Subject: Small flow meter for our gas panels

We build panels that share out clean, dry air, nitrogen and oxygen. Our customers want to see and log what each line uses. We need a small in-line digital thermal mass flow meter with its own colour display and keys. It shows standard litres a minute and the running total, and lets the user choose the gas, the bus address and a switching limit. Expect 20,000 a year.

It should read 2 to 80 standard L/min at up to 7 bar and stand one and a half times that pressure undamaged. At 80 L/min, blowing out to atmosphere, it may lose no more than 10 kPa. The gas is filtered and dried upstream, but scraps from fitting work still get in, and there is no room for straight pipe ahead of the meter.

Both ports are G1/8 female to ISO 228, on one line. Fitters tighten steel fittings with ordinary spanners and change them often. Hoses get pulled with up to 100 N, and people lean on a port with 80 N sideways. Nobody may be able to free a port by hand, but our service bench must be able to get at the gas path to clean it.

The meter hangs on the side of an upright panel by two M3 screws, 18 mm apart, and is read from above. Without fittings and plug it must fit in 80 mm along the gas, 22 mm across and 55 mm high, and weigh less than 100 g. It runs on 24 V DC and gives RS485, a 1 to 5 V signal and a switched output through our latching plug, two rows of four contacts at 2.0 mm. The cabinets are dry, 5 to 45 °C, and IP20 is enough.

We are an ordinary instrument maker: we mould, machine, press, assemble and calibrate, and have the trade's usual suppliers for castings, extrusions, sheet metal, springs, rubber, printed film, circuit boards and catalogue parts.

**Design reasoning**

**What the gas and the hands ask for**

I design for 100 L/min and 8 bar, to leave room above the 80 L/min and 7 bar asked for. A port seal about 14.1 mm across has 157 mm² behind it, so 0.8 MPa pushes each port out with 126 N. Add 25 N from the parts clamped behind it and a 100 N pull on the hose, and the sum is 251 N. I take 270 N. The spanner's torque must not reach a small plastic housing at all.

**Main choices**

| Question | Options | Result |
|---|---|---|
| Where the chip measures | All gas past it in a 3.2 × 1.5 mm channel | 80 L/min would need about 280 m/s, a velocity head of some 46 kPa. Fails the 10 kPa limit |
| | Chip in the wall of the main bore | Sees the full stream, with its swirl and any dust that passes a screen |
| | **Bypass across a restriction** | Chosen: the chip sees about 1% of the gas |
| Body | Stainless block, 50 × 18 × 25 mm with a 10 mm bore | About 18.6 cm³ × 8 = 149 g. Too heavy |
| | Aluminium block | Light enough, but gland, taps, bosses and cross holes need cutting from several sides, 20,000 times |
| | **Moulded body with steel ports** | Chosen |
| Holding the ports | Thread moulded in the body | Plastic takes torque and wear from steel fittings |
| | Steel inserts moulded in | Screens 13.9 mm across can't pass their 8.8 mm bore |
| | **Plug-in ports, each locked by a clip** | Chosen: the ports swivel, so a spanner on the hexagon takes the torque |
| Electronics | One board on the gas channel | Screen 28, two key columns 12, socket 5 (the rest overhangs) and backing plate 20 mm need 65 mm; the body could be 60 at most |
| | **Three stacked boards** | Chosen |

**Splitting the flow**

The flow element leaves six passages between its vanes, about 34 mm² together at the narrowest. At 100 L/min and atmospheric pressure the gas runs at 1.67 × 10⁻³ / (34 × 10⁻⁶) = 49 m/s, and one velocity head is 1.4 kPa. That drop drives the bypass through two 1.0 mm orifices in series. With 0.7 kPa across each and a discharge coefficient of 0.8, about 1.3 L/min passes the chip.

The drop follows a square law more than a straight line. The stored calibration corrects the curve, but the signal is weak at the low end.

Each port has two woven screens with a rubber spacer between them. They break up the fitting's jet, in place of straight pipe, and their 0.16 mm openings stop scraps big enough to plug an orifice. The element seats on a cone. Its key sets the upstream tap midway between two vanes, and its 13.8 mm cuff keeps it from going in backwards.

**Keeping 8 bar in**

Each port has a 1.5 mm O-ring squeezed a little over 20%. The body's tube wall is about 1.7 mm at the seal, so its hoop stress is 0.8 × 7.07 / 1.68 = 3.4 MPa. Under the long screws' pilot holes only 1.04 mm is left, which makes it 0.8 × 7.06 / 1.04 = 5.4 MPa. The clip's legs cross a groove in the port and bear on the 3 mm end wall. Bridges tie that wall to the tube.

The sensor board is the lid of the bypass channel. Out to the gland's edge, 118 mm² at 0.8 MPa lifts it with 95 N. With some 95 N of gasket squeeze that makes 190 N, but at the 10.5 bar proof the lift alone is 124 N, so I allow 220 N. Over the 15.6 mm between screws, the 0.8 mm board alone would bow by roughly 0.9 mm, more than the gasket's 0.3 mm squeeze. A 1 mm hard stainless plate on top holds this to about 0.05 mm. At its relief holes the plate sees 338 N·mm over 1.57 mm³, about 215 MPa.

**Screen, keys and socket in 18 mm of width**

The main board lies 29 mm above the base and carries the socket, above the inlet. The display board stands 9.2 mm clear of it on a moulded carrier, and the flat cable between them folds into that space. Two long screws clamp the stack. The keys are loose silicone caps, trapped under the cover and resting on 2 N switches with 0.25 mm travel.

**How each piece is made**

| Piece | Material | Process and what it asks |
|---|---|---|
| Flow body | PBT-GF30 | Injection moulded; 0.5° draft, slides for bore, barbs and cross holes |
| Flow element | PBT-GF30 | Injection moulded; one core forms all passages |
| Cover, board carrier | PC-ABS | Injection moulded; even walls, draft, slides for the cover's snap windows |
| Port adapters (2) | Stainless 303 | Turned from 16 mm hexagon bar, tapped, passivated |
| Port clips (2), backing plate | Stainless spring steel 301 | Stamped from hard strip and tumbled; rounded corners |
| Spacers (2), bypass gasket | FKM | Compression moulded; parting line off the sealing faces |
| Keys (3) | Silicone | Compression moulded, parted at the flange |
| Panel strip | PC-ABS | Extruded with rounded edges, sawn to 46 mm, drilled and deburred |
| Pane; overlay and label; display tape | PC; PET; foam | Cut with steel-rule dies; rounded corners |
| Three boards | FR4 | Placed and reflowed; filled vias where the board holds gas |

Bought parts are the 2 × 2 mm sensor die, 0.96 inch display, switches, latching socket, board connectors, flat cable, screens, FKM O-rings and 2 mm thread-forming screws. Because oxygen is on the list, wetted parts are washed free of oil, and the moulded ones get no release agent.

**Order of assembly**

1. From the inlet, load the flow element. At each end load screen, spacer and screen, then the adapter with its O-ring, and push the clip up from below.
2. Lay in the gasket, lower the sensor board, screw down the backing plate and leak-test.
3. Plug in the main board and add the carrier. Connect the flat cable with the display board held above, fold it in and drive the two long screws.
4. Lay the keys in the upturned cover and push the meter into it. Add pane, overlay and label, and stick the panel strip to the body's back, where the mounting screws will clamp it.
5. Calibrate, then cap the ports.

**Check against the brief**

- Size: met. 70 mm over the ports (80 allowed), 9.24 + 9 + 3.5 = 21.74 mm from the front hexagon corner to the back of the panel strip (22 allowed), 46.5 mm to the key tops (55 allowed).
- Mass: met by estimate, 75 g of the 100 g. The two adapters are 34 g of it (2.15 cm³ × 8.0 each).
- Flow, 2 to 80 L/min: to be tested, above all near 2 L/min.
- Pressure loss: to be tested. At 80 L/min, one velocity head for the element and for each of four screens gives 0.9 + 4 × 0.74 = 3.9 kPa.
- 7 bar, and 10.5 bar proof: to be tested. Proof pressure puts 165 + 25 = 190 N on a clip, below the 270 N allowed. On the sensor board it makes 124 N of lift and some 95 N of gasket squeeze, about 220 N, which is what I allow there. Before release the four screws' hold in the plastic, 55 N each, must be tested at that load.
- Oxygen: to be tested. The plastic body, board and epoxy can burn in it, and a valve opened fast heats the gas. Before release the gas path must pass an oxygen surge test without igniting; if it fails, it needs other materials, which may cost mass and machining.
- No straight pipe, and scraps in the gas: screens fitted; the effect of a bend at the inlet is to be tested.
- Hose pull and side load: to be tested. Beside the port's neck the plastic is only about 1.5 mm thick, and the port can rock by about 1° in its clearances.
- Ports: met. G1/8, on one axis within that rock, 10.5 mm of thread; fittings tighten against the steel hexagon.
- Ports not freed by hand, yet serviceable: met. The clip's hooks lie under the cover and its back is sunk in the base. Service means removing the cover and all the boards, and a new leak test and calibration.
- Mounting: holes met, spanner access missed. Two 3.4 mm holes 18 mm apart. A hexagon corner stands 0.24 mm past the body's side, so flat against the panel the ports could not turn, and a flat would have only 1 mm behind it. A 3.5 mm strip that backs the flat of the body's side therefore stands it off without rocking; the 22 mm limit allows 22 − 9 − 9.24 = 3.76 mm at most. The two M3 screws pass through 18 + 3.5 = 21.5 mm. The corners now clear the panel by 3.26 mm, and a flat has 4.5 mm behind it. That may still be too little for an ordinary spanner: until a trial shows that one fits, the meter must come off the panel to change a fitting. If none fits, another grip for the spanner has to be worked out, which the model doesn't have.
- Plug: the 2 × 4 socket at 2.0 mm matches its contacts; the latch is to be tested with the customer's plug.
- 24 V, the three outputs, and the readings and settings on the display: to be tested. The controller's software is still to be written.
- 5 to 45 °C: to be tested; the design range is 0 to 50 °C.
- IP20: met. The notch for the plug's latch stays open, about 3.5 mm wide against the 12.5 mm object that IP20 keeps out, so the top must not get wet.
- Zero shift from clamping strain in the sensor board: to be tested.

design.py (build123d, millimetres) builds the pieces and their assembly, and ends with product, the parts list, where each made piece names the folder of its shop programs. Its other words: bodies: what moves as one, the first standing still; joins: how the copies of a body hold; joints: a tree, each at 0 in the pose drawn; after: joints that move first; holds_by: the pair that keeps a setting, or hand, or load; flexible: thin and springy; stops: copies that meet at the end of a range; cables: drawn only; order: each copy with the way it comes from, and how far; show: about six seconds of the product at work; stands: false if it is held, hung or bolted down; mounted: what a wall, door or bench holds; yearly: how many are made in a year; spec: the ratings, loads, sizes and flows of such a product; harnesses: wires and cables with their ends, holds and runs, cut to length.

FILE: design.py
from math import cos, radians, tan

from build123d import *


DRAFT = 0.5
SLOPE = tan(radians(DRAFT))
SIDES = (1, -1)
ON_FLOOR = (Align.CENTER, Align.CENTER, Align.MIN)

# Housing. Gas enters at +x, under the socket.
LENGTH, WIDTH, HEIGHT, CORNER_R = 50, 18, 45, 2
SEAM_Z, AXIS_Z, COLLAR_D, COLLAR_R = 25, 13.5, 20.2, 0.5
MOUNT_D, MOUNT_PITCH, MOUNT_Z = 3.4, 18, 3  # ISO 273 medium clearance for M3
PRY_W, PRY_H, PRY_R = 5, 2.2, 0.8  # notch that lets a screwdriver in over the clip's back
SNAP_X, SNAP_Z, SNAP_W, SNAP_H, CATCH = 12.5, 27, 4.5, 2, 0.5
LABEL_L, LABEL_H, LABEL_T, LABEL_R, LABEL_Z = 31.5, 18.5, 0.1, 1.5, 15.3
STRIP_L, STRIP_H, STRIP_T, STRIP_R = 46, 24.5, 3.5, 0.5  # holds the hexagons clear of the panel, within 22 mm across
BODY_WALL, END_WALL, TUBE_WALL, STEP_WALL, COVER_WALL, RIB, PLAY = 2.4, 3, 1.7, 2, 1.2, 1.2, 0.1
LIP_L, LIP_H = 41, 4

# Gas path
SEAT_D, SEAT_X, THROAT_D, SHOULDER_D = 14.1, 13, 11.1, 9.6
ELEMENT_L, VANES, VANE_T, KEY_L, KEY_T, KEY_RISE = 5, 6, 1.1, 2.5, 0.8, 0.6
CONE, CUFF_D, CUFF_L, CUFF_GAP, VANE_GAP = 0.5, 13.8, 2.2, 0.3, 1
SCREEN_D, SCREEN_T, MESH_T = 13.9, 0.4, 0.14
SPACER_L, SPACER_BORE, SPACER_SQUEEZE = 2.2, 10, 0.4  # 60 Shore A: it clamps screens and flow element with about 25 N
TAP_X, TAP_D, TAP_H, ORIFICE_D = 4, 1.6, 4.4, 1  # about 1.3% of the full 100 L/min goes this way
CHANNEL_L, CHANNEL_W, CHANNEL_H, CHANNEL_WALL = 7, 3.2, 1.5, 0.8  # long between the centres of its round ends
GASKET_CORD, GLAND_W, GLAND_H = 1.5, 1.9, 1.2  # squeezed 20%
CHIP_W, CHIP_T, BOND_X, GLOB_H = 2, 0.5, -1.9, 0.8
GASKET_W = CHANNEL_W + 2 * CHANNEL_WALL + GLAND_W
STEP_X = SEAT_X - CUFF_L - CUFF_GAP
CONE_X = CONE + PLAY - ELEMENT_L / 2
WAIST_X = CONE_X - (THROAT_D - SHOULDER_D) / 2
CUFF_Z = SEAT_X - CUFF_L + ELEMENT_L / 2

# Port adapter and its clip
THREAD_D, THREAD_PITCH, THREAD_L, TAP_DRILL, MOUTH_D = 9.728, 0.907, 10.5, 8.8, 10.6  # ISO 228 G1/8, female
HEX_AF, HEX_L, FACE_D, NECK_D, OUTLET_TURN = 16, 9.8, 15.7, 14.7, 25
ADAPTER_L, SPIGOT_D = 19, 14
RING_BORE, RING_CORD, RING_Z, RING_GROOVE_D, RING_GROOVE_W = 11.5, 1.5, 2.5, 11.8, 2  # squeezed 20%
CLIP_Z, CLIP_GROOVE_D, CLIP_GROOVE_W, LEAD_L, LEAD_H = 5.7, 11, 1, 0.8, 0.3
CLIP_T, CLIP_LEG, CLIP_NECK, CLIP_BACK, CLIP_UP, CLIP_DOWN = 0.8, 1.4, 1, 1.3, 10.9, 13.2
CLIP_HOOK, CLIP_R, HOOK_R, SLOT_W, SLOT_L, SLOT_R, BRIDGE_T, BRIDGE_UP = 0.7, 0.5, 0.2, 1, 2.15, 0.3, 2, 9  # the slots give the legs room to spread
TIP_X = SEAT_X + 2 * SCREEN_T + SPACER_L
PORT_X = TIP_X + ADAPTER_L
END_WALL_X = LENGTH / 2 - END_WALL
BRIDGE_W = CLIP_GROOVE_D - 3 * PLAY

# Top face
RIM, RECESS, ROOF, OVERLAY_T = 0.7, 0.3, 1.4, 0.25
OVERLAY_L, OVERLAY_W, OVERLAY_R = LENGTH - 2 * (RIM + 2 * PLAY), WIDTH - 2 * (RIM + 2 * PLAY), CORNER_R - RIM - 2 * PLAY
WINDOW_X, WINDOW_L, WINDOW_W = -2, 23, 12
KEY_X, KEY_Y, KEY_W, KEY_R, KEY_PROUD, KEY_HOLE, OVERLAY_HOLE = 18.3, 4.1, 4.6, 0.8, 1.5, 5, 5.2
KEYS = [(-KEY_X, KEY_Y), (KEY_X, KEY_Y), (KEY_X, -KEY_Y)]  # set, up, down
FLANGE_W, FLANGE_T, FLANGE_R, FLANGE_GAP = 6, 0.55, 0.5, 0.4
PIP_D, PIP_PITCH, PIP_PRESS = 0.8, 5.1, 0.3  # the pips bend the flange's corners down, with about 0.4 N against the switch's 2 N
PANE_L, PANE_W, PANE_T, PANE_R = 24.6, 13.6, 0.5, 0.5
SWITCH_H, PLUNGER_D, PLUNGER_H, STROKE = 1.9, 1.6, 1, 0.25
TFT_L, TFT_W, TFT_T, TAIL_X, TAIL_W = 28, 13.5, 1.5, 10.5, 9.8
TAPE_X, TAPE_L, TAPE_W, TAPE_T, TAPE_R = -2, 23, 12, 1, 1
CEILING_Z = HEIGHT - RECESS - ROOF
FLANGE_Z = CEILING_Z - FLANGE_GAP

# Socket: latching header, 2 x 4 pins at 2.0 mm pitch (PHB pattern)
SOCKET_X, SOCKET_L, SOCKET_W, SOCKET_H, SOCKET_PITCH, SOCKET_PIN = 29.8, 6.5, 10, 7.4, 2, 0.5
SOCKET_ROWS = [(-7.6, 2.3), (-7.6 - SOCKET_PITCH, 2.3 + SOCKET_PITCH)]  # each row's tail and height, from the mouth's sill
SOCKET_YS = [(k - 1.5) * SOCKET_PITCH for k in range(4)]
BAY_W, LATCH_W, LATCH_Z = 10.8, 3.5, 41

# Board stack
BOARD_L, BOARD_W, BOARD_T, BOARD_R = 46.8, 14.8, 1, 1
SENSOR_L, SENSOR_W, SENSOR_T, GUIDE_D = 43, 13, 0.8, 4.5  # the posts pass through it and lead the die into its channel
PLATE_L, PLATE_T, RELIEF_X, RELIEF_D = 20.4, 1, 3.6, 3.6
SCREW_D, SHORT_SCREW, LONG_SCREW, PILOT_D, CLEAR_D, BOSS_D, TIP_ROOM = 2, 7, 18, 1.6, 2.2, 4.2, 0.6
BOSS_X, BOSS_Y, POST_X, CARRIER_H, CARRIER_WALL, RAIL_H = 7.8, 4.2, 17.4, 9.2, 1.3, 2.5
LINK_X, LINK_H, LINK_PITCH, LINK_PIN, LINK_HOLE, SOCKET_HOLE, PIN_GRIP = -13.3, 1, 1.27, 0.4, 0.65, 0.75, 0.04
CONTACT_W, CONTACT_H, TAIL_OUT = 0.8, 2, 0.6
FLEX_X, UPPER_FLEX_X, FOLD_X, FLEX_FREE = -8.7, 6.5, 13.5, 63.4  # a 70 mm flat cable less its two ends
FLEX_BENDS = [(2, 2), (FOLD_X, 2), (FOLD_X, 4.6), (-FOLD_X, 4.6), (-FOLD_X, 7.2), (-2, 7.2)]  # x and height over the main board: it is stowed in an S
FLEX_NETS = ["SDA", "SCL", "DAC", "GND", "TX", "DE", "RX", "OUT", "GND", "+3V3"]  # from the main board's pin 1
BOSSES = [(i * BOSS_X, j * BOSS_Y) for i in SIDES for j in SIDES]
POSTS = [(i * POST_X, 0) for i in SIDES]
PLATE_HOLES = {CLEAR_D: BOSSES, RELIEF_D: [(i * RELIEF_X, 0) for i in SIDES]}
LINK_YS = [(k - 1.5) * LINK_PITCH for k in range(4)]
LINK_PINS = [(LINK_X, y) for y in LINK_YS]
SOCKET_PINS = [(SOCKET_X + x, y) for y in SOCKET_YS for x, _ in SOCKET_ROWS]
PLATE_Z = SEAM_Z + SENSOR_T
MAIN_Z = SEAM_Z + LIP_H
SOCKET_Z = MAIN_Z + BOARD_T
DISPLAY_Z = SOCKET_Z + CARRIER_H
SWITCH_Z = DISPLAY_Z + BOARD_T
KEY_Z = SWITCH_Z + SWITCH_H


def gas_bore():
    """The passage along x: the keyed throat and cone for the flow element between two seats, stepped so that the O-rings pass the clip slots uncut."""
    end, slot, neck, throat = LENGTH / 2, END_WALL_X - SLOT_W - PLAY, (NECK_D + PLAY) / 2, THROAT_D / 2

    def port(floor):
        return [(end, 0), (end, neck + 2 * PLAY), *[(x, neck + (x - slot) * SLOPE) for x in (end - LEAD_L / 2, slot)],
                *[(x, SEAT_D / 2 + (x - TIP_X) * SLOPE) for x in (slot - LEAD_L, floor)], (floor, throat + (floor - CONE_X) * SLOPE)]

    with BuildPart() as bore:
        with BuildSketch():
            Polygon(*port(STEP_X), (CONE_X, throat), (WAIST_X, SHOULDER_D / 2), *[(-x, r) for x, r in reversed(port(SEAT_X))], align=None)
        revolve(axis=Axis.X)
        with BuildSketch(Plane.YZ.offset(STEP_X)), Locations((throat, 0)):
            Rectangle(2 * KEY_RISE, KEY_T + 2 * PLAY)
        extrude(amount=-KEY_L)
    return Pos(0, 0, AXIS_Z) * bore.part


def make_flow_body():
    axis_plane, seam, lip_top = Plane.XY.offset(AXIS_Z), Plane.XY.offset(SEAM_Z), Plane.XY.offset(MAIN_Z)
    lip_x, lip_y, inner_w = LENGTH / 2 - COVER_WALL - PLAY, WIDTH / 2 - COVER_WALL - PLAY, WIDTH - 2 * BODY_WALL
    with BuildPart() as body:
        # Block, with a round collar that fills its corners at the ports
        with BuildSketch(Plane.YZ), Locations((0, AXIS_Z)):
            Circle(COLLAR_D / 2)
            Rectangle(WIDTH, COLLAR_D, mode=Mode.INTERSECT)
        extrude(amount=LENGTH / 2, both=True)
        with BuildSketch():
            RectangleRounded(LENGTH, WIDTH, COLLAR_R)
        extrude(amount=SEAM_Z, mode=Mode.INTERSECT)
        with BuildSketch():
            RectangleRounded(LENGTH, WIDTH, CORNER_R)
        extrude(amount=SEAM_Z)
        # Lips inside the cover, with four ramped barbs
        with BuildSketch(seam):
            Rectangle(LIP_L, 2 * lip_y)
        extrude(amount=LIP_H, taper=DRAFT)
        with BuildSketch(seam):
            Rectangle(lip_x, BAY_W, align=(Align.MAX, Align.CENTER))
        extrude(amount=LIP_H, taper=DRAFT)
        tip, sill = lip_y + PLAY + CATCH, SNAP_Z + PLAY
        barb = [(tip, sill), (tip, sill + 0.4), (lip_y - PLAY, SNAP_Z + SNAP_H - PLAY / 2)]
        with BuildSketch(*[Plane.YZ.offset(i * SNAP_X) for i in SIDES]):
            Polygon(*barb, *[(-y, z) for y, z in reversed(barb)], align=None)
        extrude(amount=SNAP_W / 2 - 2 * PLAY, both=True)
        # Tongue that shuts the cover's slot and backs the socket
        with BuildSketch(seam), Locations((LENGTH / 2 - COVER_WALL / 2, 0)):
            Rectangle(COVER_WALL, BAY_W - 2 * PLAY)
        extrude(amount=SOCKET_Z - SEAM_Z - PLAY, taper=DRAFT)
        # Cored from above and below down to the gas tube
        for reach in (MAIN_Z - AXIS_Z, -AXIS_Z):
            with BuildSketch(axis_plane):
                Rectangle(2 * END_WALL_X, inner_w)
            extrude(amount=reach, taper=-DRAFT, mode=Mode.SUBTRACT)
        tube = [(LENGTH / 2, 0), (LENGTH / 2, SEAT_D / 2 + TUBE_WALL), *[(STEP_X - STEP_WALL, d / 2 + TUBE_WALL) for d in (SEAT_D, THROAT_D)]]
        with BuildSketch(axis_plane):
            Polygon(*tube, *[(-x, r) for x, r in reversed(tube)], align=None)
        revolve(axis=Axis((0, 0, AXIS_Z), (1, 0, 0)))
        # Bridges that tie each end wall to the tube between the clip's legs; the clip hooks over the upper one
        for reach in (BRIDGE_UP, PRY_H - AXIS_Z):
            with BuildSketch(axis_plane), GridLocations(2 * END_WALL_X, 0, 2, 1):
                Rectangle(2 * BRIDGE_T, WIDTH - BODY_WALL)
            extrude(amount=reach, taper=DRAFT)
        # Sleeves from wall to wall that bear the mounting screws, and a stud for the gate
        with BuildSketch():
            with GridLocations(MOUNT_PITCH, 0, 2, 1):
                Rectangle(MOUNT_D + 2 * RIB, WIDTH - BODY_WALL)
            Circle(BODY_WALL / 2)
        extrude(amount=AXIS_Z, taper=-DRAFT)
        # Sealing land, screw bosses and board posts
        with BuildSketch(seam):
            SlotCenterToCenter(CHANNEL_L, GASKET_W + GLAND_W + 2 * RIB)
        extrude(amount=AXIS_Z - SEAM_Z, taper=-DRAFT)
        with BuildSketch(seam):
            with Locations(BOSSES):
                Circle(BOSS_D / 2)
            with GridLocations(2 * BOSS_X, BOSS_Y + lip_y, 2, 2):
                Rectangle(BOSS_D, lip_y - BOSS_Y)
        extrude(amount=AXIS_Z - SEAM_Z, taper=-DRAFT)
        with BuildSketch(lip_top), Locations(POSTS):
            Circle(BOSS_D / 2)
        extrude(amount=AXIS_Z - MAIN_Z, taper=-DRAFT)
        with Locations(seam), Locations(BOSSES):
            Hole(PILOT_D / 2, SHORT_SCREW - SENSOR_T - PLATE_T + TIP_ROOM)
        with Locations(lip_top), Locations(POSTS):
            Hole(PILOT_D / 2, LONG_SCREW - (SWITCH_Z - MAIN_Z) + TIP_ROOM)
        # Gland, bypass channel with walls up to the board, two taps that end in the metering orifices, and the bore
        with BuildSketch(seam):
            SlotCenterToCenter(CHANNEL_L, GASKET_W + GLAND_W)
            SlotCenterToCenter(CHANNEL_L, GASKET_W - GLAND_W, mode=Mode.SUBTRACT)
        extrude(amount=-GLAND_H, mode=Mode.SUBTRACT)
        with BuildSketch(seam):
            SlotCenterToCenter(CHANNEL_L, CHANNEL_W)
        extrude(amount=-CHANNEL_H, mode=Mode.SUBTRACT)
        with Locations(seam), GridLocations(2 * TAP_X, 0, 2, 1):
            CounterBoreHole(ORIFICE_D / 2, TAP_D / 2, TAP_H, SEAM_Z - AXIS_Z)
        add(gas_bore(), mode=Mode.SUBTRACT)
        # A slot for each leg of the clips; they also vent the cover
        for reach in (SEAM_Z - AXIS_Z, -AXIS_Z):
            with BuildSketch(axis_plane), GridLocations(2 * END_WALL_X - SLOT_W, BRIDGE_W + SLOT_L, 2, 2):
                RectangleRounded(SLOT_W, SLOT_L, SLOT_R)
            extrude(amount=reach, taper=-DRAFT, mode=Mode.SUBTRACT)
        # Pry notches and mounting holes
        with BuildSketch(*[Plane.YZ.offset(i * LENGTH / 2) for i in SIDES]):
            RectangleRounded(PRY_W, 2 * PRY_H, PRY_R)
        extrude(amount=END_WALL, both=True, mode=Mode.SUBTRACT)
        with Locations([Plane((0, j * WIDTH / 2, MOUNT_Z), x_dir=(1, 0, 0), z_dir=(0, j, 0)) for j in SIDES]), GridLocations(MOUNT_PITCH, 0, 2, 1):
            CounterSinkHole(MOUNT_D / 2, MOUNT_D / 2 + 0.15, WIDTH / 2, 90)
    return body.part


def make_cover():
    top = Plane.XY.offset(HEIGHT - SEAM_Z)
    with BuildPart() as cover:
        with BuildSketch():
            RectangleRounded(LENGTH, WIDTH, CORNER_R)
        extrude(amount=HEIGHT - SEAM_Z, taper=DRAFT)
        fillet(cover.edges().group_by(Axis.Z)[-1], 0.4)
        with BuildSketch():
            RectangleRounded(LENGTH - 2 * COVER_WALL, WIDTH - 2 * COVER_WALL, CORNER_R - COVER_WALL)
        extrude(amount=CEILING_Z - SEAM_Z, taper=DRAFT, mode=Mode.SUBTRACT)
        fillet(cover.edges(Select.LAST).group_by(Axis.Z)[-1], 0.4)
        # Recess for the overlay, rebate for the pane, window and key holes
        with BuildSketch(top):
            RectangleRounded(LENGTH - 2 * RIM, WIDTH - 2 * RIM, CORNER_R - RIM)
        extrude(amount=-RECESS, mode=Mode.SUBTRACT)
        with BuildSketch(top), Locations((WINDOW_X, 0)):
            RectangleRounded(PANE_L + 3 * PLAY, PANE_W + 3 * PLAY, PANE_R)
        extrude(amount=-RECESS - PANE_T, mode=Mode.SUBTRACT)
        with BuildSketch(top):
            with Locations((WINDOW_X, 0)):
                Rectangle(WINDOW_L, WINDOW_W)
            with Locations(KEYS):
                RectangleRounded(KEY_HOLE, KEY_HOLE, KEY_R)
        extrude(amount=CEILING_Z - HEIGHT, mode=Mode.SUBTRACT)
        # Snap windows
        with Locations((0, 0, SNAP_Z - SEAM_Z)), GridLocations(2 * SNAP_X, 0, 2, 1):
            Box(SNAP_W, WIDTH, SNAP_H, align=ON_FLOOR, mode=Mode.SUBTRACT)
        # Slot for the socket, and the notch over it for the plug's latch
        with BuildSketch(Plane.YZ.offset(LENGTH / 2)):
            Trapezoid(BAY_W, SOCKET_Z + SOCKET_H + 3 * PLAY - SEAM_Z, 90 - DRAFT, align=(Align.CENTER, Align.MIN))
            Trapezoid(LATCH_W + 2 * PLAY, LATCH_Z - SEAM_Z, 90 - DRAFT, align=(Align.CENTER, Align.MIN))
        extrude(amount=-CORNER_R, mode=Mode.SUBTRACT)
    return cover.part


def make_port_adapter():
    """Along z, from the spigot's tip to the port's sealing face. Pushed in until the hexagon meets the body, its groove lies open to the clip."""
    neck, corner = ADAPTER_L - HEX_L, HEX_AF / 2 / cos(radians(30)) + PLAY
    bevel = (corner - FACE_D / 2) * tan(radians(30))
    with BuildPart() as adapter:
        with BuildSketch(Plane.XZ):
            Polygon((SPACER_BORE / 2, 0), (SPIGOT_D / 2 - LEAD_H, 0), (SPIGOT_D / 2, LEAD_L), (SPIGOT_D / 2, CLIP_Z),
                    (NECK_D / 2, CLIP_Z), (NECK_D / 2, neck), (FACE_D / 2, neck),
                    (corner, neck + corner - FACE_D / 2), (corner, ADAPTER_L - bevel), (FACE_D / 2, ADAPTER_L), (TAP_DRILL / 2, ADAPTER_L),
                    (TAP_DRILL / 2, (SPACER_BORE - TAP_DRILL) / 2), align=None)
            for z, d, w in ((RING_Z, RING_GROOVE_D, RING_GROOVE_W), (CLIP_Z, CLIP_GROOVE_D, CLIP_GROOVE_W)):
                with Locations((d / 2, z)):
                    Rectangle(SPIGOT_D, w, align=(Align.MIN, Align.CENTER), mode=Mode.SUBTRACT)
        revolve(axis=Axis.Z)
        with BuildSketch():
            RegularPolygon(HEX_AF / 2, 6, major_radius=False)
        extrude(amount=ADAPTER_L, mode=Mode.INTERSECT)
        with Locations((0, 0, ADAPTER_L)):
            CounterSinkHole(THREAD_D / 2, MOUTH_D / 2, THREAD_L, 90)
    return adapter.part


def clip_outline():
    """A U about the port's axis, with the radius at each corner: the legs pass through the groove and end in square hooks with a lead-in."""
    inner, sill = CLIP_GROOVE_D / 2, BRIDGE_UP + PLAY
    leg = [(inner + CLIP_LEG, -CLIP_DOWN, CLIP_R), (inner + CLIP_LEG, 3, CLIP_R), (inner + CLIP_NECK, sill, CLIP_R), (inner + CLIP_NECK, CLIP_UP, HOOK_R),
           (inner + PLAY, CLIP_UP, HOOK_R), (inner - CLIP_HOOK, sill + 0.4, HOOK_R), (inner - CLIP_HOOK, sill, HOOK_R), (inner, sill, HOOK_R),
           (inner, CLIP_BACK - CLIP_DOWN, CLIP_R)]
    return leg + [(-x, y, r) for x, y, r in reversed(leg)]


def make_port_clip():
    with BuildPart() as clip:
        with BuildSketch() as flat:
            Polygon(*[(x, y) for x, y, _ in clip_outline()], align=None)
            for x, y, radius in clip_outline():
                fillet(flat.vertices().sort_by_distance((x, y, 0))[0], radius)
        extrude(amount=CLIP_T)
    return clip.part


def element_passages():
    """The six sectors between the vanes: narrow in the ring, full width upstream of it, and all one behind the screen."""
    radius, top = THROAT_D / 2 - PLAY, CUFF_Z + CUFF_L
    wall = [(radius - VANE_T, 0), (radius - VANE_T, ELEMENT_L), (radius, ELEMENT_L), (radius, top)]
    with BuildPart() as passages:
        with BuildSketch(Plane.XZ):
            Polygon((0, 0), *[(r + (z - CONE) * SLOPE, z) for r, z in wall], (0, top), align=None)
        revolve(axis=Axis.Z)
        for turn in range(0, 180, 360 // VANES):
            with BuildSketch():
                Rectangle(CUFF_D, VANE_T, rotation=turn)
            extrude(amount=top - VANE_GAP, taper=DRAFT, mode=Mode.SUBTRACT)
    return passages.part


def make_flow_element():
    """The restriction between the taps: a keyed ring that seats on a cone. Its vanes reach upstream (+z) to a cuff, on which the screen's rim presses."""
    radius = THROAT_D / 2 - PLAY
    with BuildPart() as element:
        with BuildSketch(Plane.XZ):
            Polygon((0, 0), (radius - CONE, 0), (radius, CONE), (radius + (CUFF_Z - CONE) * SLOPE, CUFF_Z), (CUFF_D / 2, CUFF_Z),
                    (CUFF_D / 2, CUFF_Z + CUFF_L), (0, CUFF_Z + CUFF_L), align=None)
        revolve(axis=Axis.Z)
        with BuildSketch(Plane.XY.offset(CUFF_Z)), Locations((radius, 0)):
            Rectangle(2 * KEY_RISE, KEY_T)
        extrude(amount=-KEY_L)
        add(element_passages(), mode=Mode.SUBTRACT)
    return element.part


def make_screen():
    with BuildPart() as screen:
        Cylinder(SCREEN_D / 2, SCREEN_T)
        Hole(SPACER_BORE / 2)
        Cylinder(SPACER_BORE / 2, MESH_T)
    return screen.part


def make_screen_spacer():
    with BuildPart() as spacer:
        with BuildSketch(Plane.XZ), Locations(((SCREEN_D + SPACER_BORE) / 4, 0)):
            SlotOverall(SPACER_L + SPACER_SQUEEZE, (SCREEN_D - SPACER_BORE) / 2, rotation=90)
        revolve(axis=Axis.Z)
    return spacer.part


def make_bypass_gasket():
    with BuildPart() as gasket:
        with BuildSketch(mode=Mode.PRIVATE) as loop:
            SlotCenterToCenter(CHANNEL_L, GASKET_W)
        with BuildSketch(Plane.YZ), Locations((GASKET_W / 2, 0)):
            Circle(GASKET_CORD / 2)
        sweep(path=loop.sketch.wire())
    return gasket.part


def holed_plate(length, width, thickness, holes):
    with BuildPart() as board:
        with BuildSketch():
            RectangleRounded(length, width, BOARD_R)
            for d, places in holes.items():
                with Locations(places):
                    Circle(d / 2, mode=Mode.SUBTRACT)
        extrude(amount=thickness)
    return board.part


def make_sensor_board():
    return holed_plate(SENSOR_L, SENSOR_W, SENSOR_T, {CLEAR_D: BOSSES, GUIDE_D: POSTS, LINK_HOLE: LINK_PINS})


def make_main_board():
    return holed_plate(BOARD_L, BOARD_W, BOARD_T, {CLEAR_D: POSTS, LINK_HOLE: LINK_PINS, SOCKET_HOLE: SOCKET_PINS})


def make_display_board():
    return holed_plate(BOARD_L, BOARD_W, BOARD_T, {CLEAR_D: POSTS})


def make_backing_plate():
    """It takes the gas load off the sensor board; either way round, a relief clears the die's vias."""
    return holed_plate(PLATE_L, SENSOR_W, PLATE_T, PLATE_HOLES)


def make_board_carrier():
    """A frame on two posts; its end walls stand under the keys. The top face is z = 0."""
    with BuildPart() as carrier:
        with BuildSketch(), GridLocations(2 * POST_X, 0, 2, 1):
            Rectangle(CARRIER_WALL, BOARD_W)
        extrude(amount=-CARRIER_H, taper=DRAFT)
        with BuildSketch(), GridLocations(0, BOARD_W - CARRIER_WALL, 1, 2):
            Rectangle(2 * POST_X, CARRIER_WALL)
        extrude(amount=-RAIL_H, taper=DRAFT)
        with BuildSketch(), Locations(POSTS):
            Circle(CLEAR_D / 2 + RIB + PLAY)
        extrude(amount=-CARRIER_H, taper=DRAFT)
        with BuildSketch(Plane.XY.offset(-CARRIER_H)), Locations(POSTS):
            Circle(CLEAR_D / 2)
        extrude(amount=CARRIER_H, taper=-DRAFT, mode=Mode.SUBTRACT)
    return carrier.part


def make_set_key():
    """z = 0 is the foot that sits on the switch; four pips on the flange are drawn into the cover's roof, which they press on."""
    shoulder = Plane.XY.offset(FLANGE_Z - KEY_Z)
    with BuildPart() as key:
        with BuildSketch(shoulder):
            RectangleRounded(KEY_W, KEY_W, KEY_R)
        extrude(amount=HEIGHT + KEY_PROUD - FLANGE_Z)
        fillet(key.edges().group_by(Axis.Z)[-1], 0.3)
        with BuildSketch(shoulder):
            RectangleRounded(FLANGE_W, FLANGE_W, FLANGE_R)
        extrude(amount=-FLANGE_T)
        with Locations(shoulder), GridLocations(PIP_PITCH, PIP_PITCH, 2, 2):
            Cone(PIP_D / 2, PIP_D / 2 - PLAY, FLANGE_GAP + PIP_PRESS, align=ON_FLOOR)
        Cylinder(PLUNGER_D, FLANGE_Z - KEY_Z, align=ON_FLOOR)
    return key.part


def make_arrow_key():
    with BuildPart() as key:
        add(make_set_key())
        with BuildSketch(Plane.XY.offset(HEIGHT + KEY_PROUD - KEY_Z)), Locations((0, -0.3)):
            RegularPolygon(1.6, 3, rotation=90)
        extrude(amount=-0.25, mode=Mode.SUBTRACT)
    return key.part


def make_overlay():
    with BuildPart() as overlay:
        with BuildSketch():
            RectangleRounded(OVERLAY_L, OVERLAY_W, OVERLAY_R)
            with Locations(KEYS):
                RectangleRounded(OVERLAY_HOLE, OVERLAY_HOLE, KEY_R, mode=Mode.SUBTRACT)
        extrude(amount=OVERLAY_T)
    return overlay.part


def make_window_pane():
    with BuildPart() as pane:
        with BuildSketch():
            RectangleRounded(PANE_L, PANE_W, PANE_R)
        extrude(amount=PANE_T)
    return pane.part


def make_label():
    with BuildPart() as label:
        with BuildSketch():
            RectangleRounded(LABEL_L, LABEL_H, LABEL_R)
        extrude(amount=LABEL_T)
    return label.part


def make_panel_strip():
    """A length of extruded strip between the body and the panel; the two mounting screws pass through it."""
    with BuildPart() as strip:
        with BuildSketch(Plane.YZ):
            RectangleRounded(STRIP_T, STRIP_H, STRIP_R)
        extrude(amount=STRIP_L / 2, both=True)
        with BuildSketch(Plane.XZ), Locations([(i * MOUNT_PITCH / 2, MOUNT_Z - STRIP_H / 2) for i in SIDES]):
            Circle(MOUNT_D / 2)
        extrude(amount=STRIP_T, both=True, mode=Mode.SUBTRACT)
    return strip.part


def make_display_tape():
    with BuildPart() as tape:
        with BuildSketch():
            RectangleRounded(TAPE_L, TAPE_W, TAPE_R)
        extrude(amount=TAPE_T)
    return tape.part


def make_display():
    """TFT module; the flex tail folds under it onto the board, at z = 0."""
    fold, foil = (TAPE_T + 0.3) / 2, 0.12
    with BuildPart() as display:
        with Locations((0, 0, TAPE_T)):
            Box(TFT_L, TFT_W, TFT_T, align=ON_FLOOR)
        with BuildSketch(Plane.XZ):
            with Locations((TFT_L / 2, fold)):
                Circle(fold)
                Circle(fold - foil, mode=Mode.SUBTRACT)
                Rectangle(2 * fold, 3 * fold, align=(Align.MAX, Align.CENTER), mode=Mode.SUBTRACT)
            with Locations((TFT_L / 2, 0)):
                Rectangle(TFT_L / 2 - TAIL_X + 0.5, foil, align=(Align.MAX, Align.MIN))
        extrude(amount=TAIL_W / 2, both=True)
    return display.part


def make_sensing_chip():
    """The die, hanging from z = 0. Epoxy fairs its upstream edge; downstream a glob buries its pads and bond wires, and leaves the membrane bare."""
    edge = CHIP_W / 2
    with BuildPart() as chip:
        with BuildSketch(Plane.XZ):
            Polygon((BOND_X - 1, 0), (BOND_X, -GLOB_H), (0.2 - edge, -GLOB_H), (0.5 - edge, -CHIP_T), (edge, -CHIP_T), (edge + 1.5, 0), align=None)
        extrude(amount=edge, both=True)
    return chip.part


def make_socket():
    """The shroud; the origin is the middle of its mouth's sill."""
    wall, back = 0.7, (Align.MAX, Align.CENTER, Align.MIN)
    with BuildPart() as socket:
        Box(SOCKET_L, SOCKET_W, SOCKET_H, align=back)
        with GridLocations(0, SOCKET_W - wall, 1, 2):
            Box(SOCKET_PIN - SOCKET_ROWS[1][0], wall, SOCKET_H / 2, align=back)
        with Locations((0, 0, wall)):
            Box(SOCKET_L - 1.2, SOCKET_W - 2 * wall, SOCKET_H - 2 * wall, align=back, mode=Mode.SUBTRACT)
        # Key slots in the sides, cut-outs in roof and floor, and the ramp for the plug's latch
        with BuildSketch(Plane.XZ), Locations((0, 5.5)):
            SlotOverall(8.8, 1.1)
        extrude(amount=SOCKET_W, both=True, mode=Mode.SUBTRACT)
        with Locations((0, 0, SOCKET_H / 2)):
            Box(2.3, SOCKET_W / 2, SOCKET_H, align=back, mode=Mode.SUBTRACT)
        Box(1, SOCKET_W / 2, SOCKET_H, align=back, mode=Mode.SUBTRACT)
        with BuildSketch(Plane.XZ), Locations((-2.3, SOCKET_H)):
            Polygon((0, 0), (-1.8, 0.7), (-1.8, 0), align=None)
        extrude(amount=SOCKET_W / 4, both=True)
        with Locations([(-SOCKET_L, y, z) for y in SOCKET_YS for _, z in SOCKET_ROWS]):
            Box(SOCKET_L, SOCKET_PIN - PIN_GRIP, SOCKET_PIN - PIN_GRIP, mode=Mode.SUBTRACT)
    return socket.part


def make_socket_pin(tail, height):
    with BuildPart() as pin:
        with Locations((tail, 0, height)):
            Box(-tail - 1.6, SOCKET_PIN, SOCKET_PIN, align=(Align.MIN, Align.CENTER, Align.CENTER))
        chamfer(pin.edges().group_by(Axis.X)[-1], 0.15)
        with Locations((tail, 0, -2 * BOARD_T)):
            Box(SOCKET_PIN, SOCKET_PIN, 2 * BOARD_T + height + SOCKET_PIN / 2, align=ON_FLOOR)
    return pin.part


def make_link_insulator(height, hole):
    with BuildPart() as insulator:
        with BuildSketch():
            Rectangle(2.1, len(LINK_YS) * LINK_PITCH)
            with Locations([(0, y) for y in LINK_YS]):
                Rectangle(hole - PIN_GRIP, hole - PIN_GRIP, mode=Mode.SUBTRACT)
        extrude(amount=height)
    return insulator.part


def make_link_pin():
    """z = 0 is the top of the main board."""
    with BuildPart() as pin, Locations((0, 0, TAIL_OUT)):
        Box(LINK_PIN, LINK_PIN, TAIL_OUT + BOARD_T + LINK_H + 1.7, align=(Align.CENTER, Align.CENTER, Align.MAX))
    return pin.part


def make_link_contact():
    """A sprung box on a solder tail, drawn as it sits on the pin"""
    with BuildPart() as contact:
        Box(CONTACT_W, CONTACT_W, CONTACT_H, align=ON_FLOOR)
        with Locations((0, 0, 0.2)):
            Box(LINK_PIN, LINK_PIN, CONTACT_H, align=ON_FLOOR, mode=Mode.SUBTRACT)
        Box(LINK_PIN, LINK_PIN, SENSOR_T + TAIL_OUT, align=(Align.CENTER, Align.CENTER, Align.MAX))
    return contact.part


def make_switch():
    with BuildPart() as switch:
        Box(4.2, 2.8, 1.4, align=ON_FLOOR)
        with Locations((0, 0, SWITCH_H - PLUNGER_H - STROKE)):
            Cylinder((PLUNGER_D + PLAY) / 2, SWITCH_H, align=ON_FLOOR, mode=Mode.SUBTRACT)
    return switch.part


def make_switch_plunger():
    with BuildPart() as plunger:
        Cylinder(PLUNGER_D / 2, PLUNGER_H, align=ON_FLOOR)
    return plunger.part


def make_o_ring():
    with BuildPart() as ring:
        Torus((RING_BORE + RING_CORD) / 2, RING_CORD / 2)
    return ring.part


def make_screw(length):
    with BuildPart() as screw:
        with BuildSketch(Plane.XZ):
            Polygon((0, -length), (0.2, -length), (SCREW_D / 2, 1.6 - length), (SCREW_D / 2, 0), (1.9, 0), (1.9, 0.96), (1.3, 1.66), (0, 1.66), align=None)
        revolve(axis=Axis.Z)
        with Locations((0, 0, 1.66)), PolarLocations(0, 2, angular_range=180):
            Box(2, 0.45, 1.8, mode=Mode.SUBTRACT)
    return screw.part


def on_axis(side, x, turn=0):
    """A place on the gas axis, x from the middle, with z pointing out of the inlet (side 1) or the outlet (-1)."""
    return Pos(side * x, 0, AXIS_Z) * Rot(0, side * 90, 0) * Rot(0, 0, turn)


def copies(name, count):
    return [f"{name}-{k + 1}" for k in range(count)]


if __name__ == "__main__":
    adapter, clip, ring, screen, spacer = make_port_adapter(), make_port_clip(), make_o_ring(), make_screen(), make_screen_spacer()
    arrow, switch, plunger, link_pin = make_arrow_key(), make_switch(), make_switch_plunger(), make_link_pin()
    contact, short_screw, long_screw = make_link_contact(), make_screw(SHORT_SCREW), make_screw(LONG_SCREW)
    lower_pin, upper_pin = [make_socket_pin(*row) for row in SOCKET_ROWS]
    assembly = Compound(children=[
        Location() * make_flow_body(),  # Flow body-1
        on_axis(1, -ELEMENT_L / 2, 90) * make_flow_element(),  # Flow element-1
        *[on_axis(i, x) * screen for i in SIDES for x in (SEAT_X + SCREEN_T / 2, TIP_X - SCREEN_T / 2)],  # Screen
        *[on_axis(i, (SEAT_X + TIP_X) / 2) * spacer for i in SIDES],  # Screen spacer
        on_axis(1, TIP_X, 90) * adapter,  # Port adapter-1
        on_axis(-1, TIP_X, 90 + OUTLET_TURN) * adapter,  # Port adapter-2
        *[on_axis(i, TIP_X + RING_Z) * ring for i in SIDES],  # Port seal
        *[on_axis(i, END_WALL_X - CLIP_T, i * 90) * clip for i in SIDES],  # Port clip
        Location((0, 0, SEAM_Z - GLAND_H / 2)) * make_bypass_gasket(),  # Bypass gasket-1
        Location((0, 0, SEAM_Z)) * make_sensor_board(),  # Sensor board-1
        Location((0, 0, SEAM_Z)) * make_sensing_chip(),  # Sensing chip-1
        Location((0, 0, PLATE_Z)) * make_backing_plate(),  # Backing plate-1
        *[Location((x, y, PLATE_Z + PLATE_T)) * short_screw for x, y in BOSSES],  # Sensor screw
        Location((LINK_X, 0, PLATE_Z)) * make_link_insulator(CONTACT_H, CONTACT_W),  # Link socket-1
        *[Location((x, y, PLATE_Z)) * contact for x, y in LINK_PINS],  # Link contact
        Location((LINK_X, 0, MAIN_Z - LINK_H)) * make_link_insulator(LINK_H, LINK_PIN),  # Board link-1
        *[Location((x, y, SOCKET_Z)) * link_pin for x, y in LINK_PINS],  # Link pin
        Location((0, 0, MAIN_Z)) * make_main_board(),  # Main board-1
        Location((SOCKET_X, 0, SOCKET_Z)) * make_socket(),  # Socket-1
        *[Location((SOCKET_X, y, SOCKET_Z)) * lower_pin for y in SOCKET_YS],  # Lower socket pin
        *[Location((SOCKET_X, y, SOCKET_Z)) * upper_pin for y in SOCKET_YS],  # Upper socket pin
        Location((0, 0, DISPLAY_Z)) * make_board_carrier(),  # Board carrier-1
        Location((0, 0, DISPLAY_Z)) * make_display_board(),  # Display board-1
        *[Location((x, y, SWITCH_Z)) * long_screw for x, y in POSTS],  # Stack screw
        Location((TAPE_X, 0, SWITCH_Z)) * make_display_tape(),  # Display tape-1
        Location((0, 0, SWITCH_Z)) * make_display(),  # Display-1
        *[Location((x, y, SWITCH_Z)) * switch for x, y in KEYS],  # Switch
        *[Location((x, y, KEY_Z - PLUNGER_H)) * plunger for x, y in KEYS],  # Switch plunger
        Location((*KEYS[0], KEY_Z)) * make_set_key(),  # Set key-1
        Location((*KEYS[1], KEY_Z)) * arrow,  # Arrow key-1
        Location((*KEYS[2], KEY_Z), (0, 0, 180)) * arrow,  # Arrow key-2
        Location((0, 0, SEAM_Z)) * make_cover(),  # Cover-1
        Location((WINDOW_X, 0, HEIGHT - RECESS - PANE_T)) * make_window_pane(),  # Window pane-1
        Location((0, 0, HEIGHT - RECESS)) * make_overlay(),  # Overlay-1
        Location((0, -WIDTH / 2, LABEL_Z), (90, 0, 0)) * make_label(),  # Label-1
        Location((0, (WIDTH + STRIP_T) / 2, STRIP_H / 2)) * make_panel_strip(),  # Panel strip-1
    ])

UP, DOWN, INLET, OUTLET = [0, 0, 1], [0, 0, -1], [1, 0, 0], [-1, 0, 0]
KEY_COPIES = [("set", "Set key-1", 1), ("up", "Arrow key-1", 2), ("down", "Arrow key-2", 3)]
PORTS = [("inlet", 1, INLET), ("outlet", 2, OUTLET)]
PIN_COPIES = copies("Lower socket pin", 4) + copies("Upper socket pin", 4)
SOCKET_UNIT = "latching right-angle header socket, 2 x 4 pins, 2.0 mm pitch, 3 A"
LINK_UNIT = "board-to-board pin header connector, 1 x 4 pins, 1.27 mm pitch, 1 A"
LINK_SOCKET_UNIT = "low-profile board-to-board socket connector, 1 x 4 contacts, 1.27 mm pitch, 1 A"
SWITCH_UNIT = "SMD tactile switch 4.2 x 2.8 x 1.9, 2 N, 32 V 50 mA"

product = {
    "name": "Digital thermal gas mass flow meter",
    "yearly": 20000,
    "pieces": {
        "Flow body": {"folder": "flow_body", "material": "PBT-GF30", "finish": "#b4b4af plastic"},
        "Cover": {"folder": "cover", "material": "PC-ABS", "finish": "#bebeb9 plastic"},
        "Port adapter": {"folder": "port_adapter", "material": "stainless steel 303", "finish": "stainless steel",
                         "threads": [{"male": False, "d": THREAD_D, "pitch": THREAD_PITCH, "from": [0, 0, ADAPTER_L], "to": [0, 0, ADAPTER_L - THREAD_L]}]},
        "Port clip": {"folder": "port_clip", "material": "stainless spring steel 301", "finish": "stainless steel", "flexible": True},
        "Flow element": {"folder": "flow_element", "material": "PBT-GF30", "finish": "black plastic"},
        "Screen": {"bought": f"rimmed woven wire mesh filter disc {SCREEN_D}, aperture 0.16, wire 0.07", "finish": "stainless steel", "material": "stainless steel 304", "grams": 0.2},
        "Screen spacer": {"folder": "screen_spacer", "material": "rubber FKM", "finish": "black rubber"},  # spacers, seals and keys are drawn unloaded
        "Backing plate": {"folder": "backing_plate", "material": "stainless spring steel 301", "finish": "stainless steel"},
        "Bypass gasket": {"folder": "bypass_gasket", "material": "rubber FKM", "finish": "black rubber"},
        "Sensor board": {"folder": "sensor_board", "material": "FR4", "finish": "green plastic"},  # all three boards: solder mask and gold pads
        "Main board": {"folder": "main_board", "material": "FR4", "finish": "green plastic"},
        "Display board": {"folder": "display_board", "material": "FR4", "finish": "green plastic"},
        "Board carrier": {"folder": "board_carrier", "material": "PC-ABS", "finish": "black plastic"},
        "Set key": {"folder": "set_key", "material": "silicone", "finish": "#2a7fd0 rubber"},
        "Arrow key": {"folder": "arrow_key", "material": "silicone", "finish": "#55554c rubber"},
        "Window pane": {"folder": "window_pane", "material": "PC", "finish": "clear"},
        "Overlay": {"folder": "overlay", "material": "PET", "finish": "clear"},  # printed from behind round its window
        "Label": {"folder": "label", "material": "PET", "finish": "white plastic"},
        "Panel strip": {"folder": "panel_strip", "material": "PC-ABS", "finish": "black plastic"},
        "Display tape": {"folder": "display_tape", "material": "foam", "finish": "black foam"},
        "Display": {"bought": "0.96 inch colour TFT display 160 x 80 with LED backlight, 3.3 V 0.07 W", "finish": "#15181c plastic", "material": "glass", "grams": 2},  # dark glass in a plastic frame
        "Sensing chip": {"bought": "MEMS thermopile flow sensor die 2 x 2, heater 0.01 W", "finish": "black plastic", "material": "crystal silicon", "grams": 0.01},  # black epoxy at its ends, a bare membrane between
        "Socket": {"bought": SOCKET_UNIT, "finish": "#efe8d2 plastic", "material": "PA6", "grams": 0.3},
        "Lower socket pin": {"bought": SOCKET_UNIT, "finish": "tin", "material": "brass C260", "grams": 0.02},
        "Upper socket pin": {"bought": SOCKET_UNIT, "finish": "tin", "material": "brass C260", "grams": 0.03},
        "Board link": {"bought": LINK_UNIT, "finish": "black plastic", "material": "PA6", "grams": 0.04},
        "Link pin": {"bought": LINK_UNIT, "finish": "gold", "material": "brass C260", "grams": 0.007},
        "Link socket": {"bought": LINK_SOCKET_UNIT, "finish": "black plastic", "material": "PA6", "grams": 0.03},
        "Link contact": {"bought": LINK_SOCKET_UNIT, "finish": "gold", "material": "phosphor bronze", "grams": 0.01},
        "Switch": {"bought": SWITCH_UNIT, "finish": "stainless steel", "grams": 0.04},  # a steel lid on a plastic base
        "Switch plunger": {"bought": SWITCH_UNIT, "finish": "black plastic", "grams": 0.01},
        "Port seal": {"bought": f"ORING {RING_BORE}x{RING_CORD}", "material": "rubber FKM"},
        "Sensor screw": {"bought": f"TAPPING {SCREW_D}x{SHORT_SCREW}"},
        "Stack screw": {"bought": f"TAPPING {SCREW_D}x{LONG_SCREW}"},
    },
    "bodies": {"meter": ["Flow body-1"], **{f"{name} key": [key, f"Switch plunger-{n}"] for name, key, n in KEY_COPIES},
               **{name: [f"Port adapter-{n}", f"Port seal-{n}"] for name, n, _ in PORTS}},
    "joins": [
        ["Cover-1", "Flow body-1", "snap"],
        *[[f"Port clip-{n}", "Flow body-1", "snap"] for n in (1, 2)],
        ["Sensing chip-1", "Sensor board-1", "glue"],  # five aluminium wires, wedge-bonded to its pads, lie undrawn in the glob
        *[[contact, "Sensor board-1", "solder"] for contact in copies("Link contact", 4)],
        *[[contact, "Link socket-1", "press"] for contact in copies("Link contact", 4)],  # barbed in by the socket's maker
        *[[pin, "Main board-1", "solder"] for pin in copies("Link pin", 4)],
        *[[pin, "Board link-1", "press"] for pin in copies("Link pin", 4)],  # barbed in by the header's maker
        *[[pin, "Main board-1", "solder"] for pin in PIN_COPIES],
        *[[pin, "Socket-1", "press"] for pin in PIN_COPIES],  # barbed in by the socket's maker
        *[[switch, "Display board-1", "solder"] for switch in copies("Switch", 3)],
        ["Display-1", "Display board-1", "solder"],
        ["Display tape-1", "Display board-1", "glue"],
        ["Display-1", "Display tape-1", "glue"],
        ["Overlay-1", "Cover-1", "glue"],
        ["Overlay-1", "Window pane-1", "glue"],
        ["Label-1", "Flow body-1", "glue"],
        ["Panel strip-1", "Flow body-1", "glue"],  # until the mounting screws clamp it
    ],
    "joints": [*[{"name": name, "type": "slide", "on": "meter", "moves": f"{name} key", "at": [*KEYS[n - 1], KEY_Z], "axis": DOWN, "range": [0, STROKE]}
                 for name, _, n in KEY_COPIES],
               # The adapters swivel in their clips, so a spanner on the hexagon takes a fitting's torque and the plastic none
               *[{"name": f"{name} swivel", "type": "hinge", "on": "meter", "moves": name, "at": [way[0] * END_WALL_X, 0, AXIS_Z], "axis": way,
                  "holds_by": [f"Port seal-{n}", "Flow body-1"]} for name, n, way in PORTS]],
    "stops": [*[{"joint": name, "at": 0, "between": [key, "Cover-1"]} for name, key, _ in KEY_COPIES],
              *[{"joint": name, "at": STROKE, "between": [f"Switch plunger-{n}", f"Switch-{n}"]} for name, _, n in KEY_COPIES]],
    "harnesses": [{
        "name": "Display flex", "after": "Board carrier-1",
        "ends": {end: {"board": board, "ref": ref, "keyed": "both ends are alike, so either way round is right"}
                 for end, board, ref in (("main", "Main board-1", "J3"), ("display", "Display board-1", "J1"))},
        "runs": [{"via": ["main", FLEX_FREE, *[[x, 0, SOCKET_Z + z] for x, z in FLEX_BENDS], "display"], "dressed": True}],
        "cables": [{"kind": "FFC 10-way 0.5 pitch", "from": "main", "to": "display",  # its contacts lie on opposite faces
                    "cores": [[net, str(n), str(n), "white", 0.04] for n, net in enumerate(FLEX_NETS, 1)]}]}],
    "order": [
        {"put": ["Flow body-1"]},
        {"put": ["Flow element-1"], "from": INLET, "travel": 35},
        *[step for _, n, way in PORTS for step in (
            {"put": [f"Screen-{2 * n - 1}"], "from": way, "travel": 20},
            {"put": [f"Screen spacer-{n}"], "from": way, "travel": 20},
            {"put": [f"Screen-{2 * n}"], "from": way, "travel": 20},
            {"group": f"port {n}", "steps": [{"put": [f"Port adapter-{n}"]}, {"put": [f"Port seal-{n}"], "from": [-way[0], 0, 0], "travel": 8}]},
            {"put": [f"@port {n}"], "from": way, "travel": 20},
            {"put": [f"Port clip-{n}"], "from": DOWN, "travel": 25})],
        {"put": ["Bypass gasket-1"], "from": UP, "travel": 15},
        {"group": "sensor", "steps": [
            {"put": ["Sensor board-1"]},
            {"put": ["Link socket-1", *copies("Link contact", 4)], "from": UP, "travel": 8},
            {"put": ["Sensing chip-1"], "from": DOWN, "travel": 8}]},  # glued, wire-bonded, then capped with epoxy
        {"put": ["@sensor"], "from": UP, "travel": 15},
        {"put": ["Backing plate-1"], "from": UP, "travel": 15},
        {"put": copies("Sensor screw", 4), "from": UP, "travel": 15},
        {"group": "main", "steps": [
            {"put": ["Main board-1"]},
            {"put": ["Board link-1", *copies("Link pin", 4)], "from": DOWN, "travel": 8},
            {"put": ["Socket-1", *PIN_COPIES], "from": UP, "travel": 8}]},
        {"put": ["@main"], "from": UP, "travel": 15},
        {"put": ["Board carrier-1"], "from": UP, "travel": 15},
        {"group": "display", "steps": [
            {"put": ["Display board-1"]},
            *[{"put": [f"Switch-{n}", f"Switch plunger-{n}"], "from": UP, "travel": 8} for _, _, n in KEY_COPIES],
            {"put": ["Display tape-1"], "from": UP, "travel": 8},
            {"put": ["Display-1"], "from": UP, "travel": 8}]},  # its tail is soldered flat, then it is folded over onto the tape
        {"put": ["@display"], "from": UP, "travel": 45},  # the flat cable is plugged in at this height
        {"put": copies("Stack screw", 2), "from": UP, "travel": 25},
        {"group": "cover", "steps": [{"put": ["Cover-1"]}, {"put": [key for _, key, _ in KEY_COPIES], "from": DOWN, "travel": 25}]},
        {"put": ["@cover"], "from": UP, "travel": 25},  # on the bench the cover lies on its face with the keys in it, and the meter is pushed down into it
        {"put": ["Window pane-1"], "from": UP, "travel": 10},
        {"put": ["Overlay-1"], "from": UP, "travel": 10},
        {"put": ["Label-1"], "from": [0, -1, 0], "travel": 10},
        {"put": ["Panel strip-1"], "from": [0, 1, 0], "travel": 10},
    ],
    "stands": False, "mounted": ["Flow body-1"],  # by two M3 screws of the user
    "show": [{"light": True, "seconds": 1.5}, *[{"move": {name: at}, "seconds": 0.75} for name, _, _ in KEY_COPIES for at in (STROKE, 0)]],
    "spec": {
        "size": [2 * PORT_X, None, HEIGHT + KEY_PROUD], "grams": 75, "volts": 24, "watts": 0.5, "bar": 8, "litres_min": [1, 100], "range_c": [0, 50],
        "ip": 20,  # the notch for the plug's latch is open
        "mates": [["Port adapter-1", "G1/8", [PORT_X, 0, AXIS_Z], INLET], ["Port adapter-2", "G1/8", [-PORT_X, 0, AXIS_Z], OUTLET],
                  ["Flow body-1", f"holes {MOUNT_PITCH}"]],
        "wetted": ["Flow body-1", "Flow element-1", "Bypass gasket-1", "Sensor board-1", "Sensing chip-1",
                   *copies("Port adapter", 2), *copies("Port seal", 2), *copies("Screen", 4), *copies("Screen spacer", 2)],
        "meets": ["air", "N2", "O2"],
        "flows": [{"of": "air", "bar": 8, "in": [PORT_X - 2, 0, AXIS_Z], "out": [2 - PORT_X, 0, AXIS_Z], "bore": 4}],
        "loads": [{"in": "Flow body-1", "bar": 8},
                  {"on": "Port adapter-1", "newtons": 270, "way": INLET},  # gas, spacer and a hand's pull on the hose
                  {"on": "Port adapter-2", "newtons": 100, "way": DOWN, "at": [-PORT_X, 0, AXIS_Z]},  # a hand leaning on the port
                  {"on": "Sensor board-1", "newtons": 220, "way": UP, "at": [0, 0, SEAM_Z]}],  # gas at proof pressure, and gasket
        "work": [{"drive": name, "by": "finger", "out": name, "travel": STROKE, "newtons": 2} for name, _, _ in KEY_COPIES],
    },
}
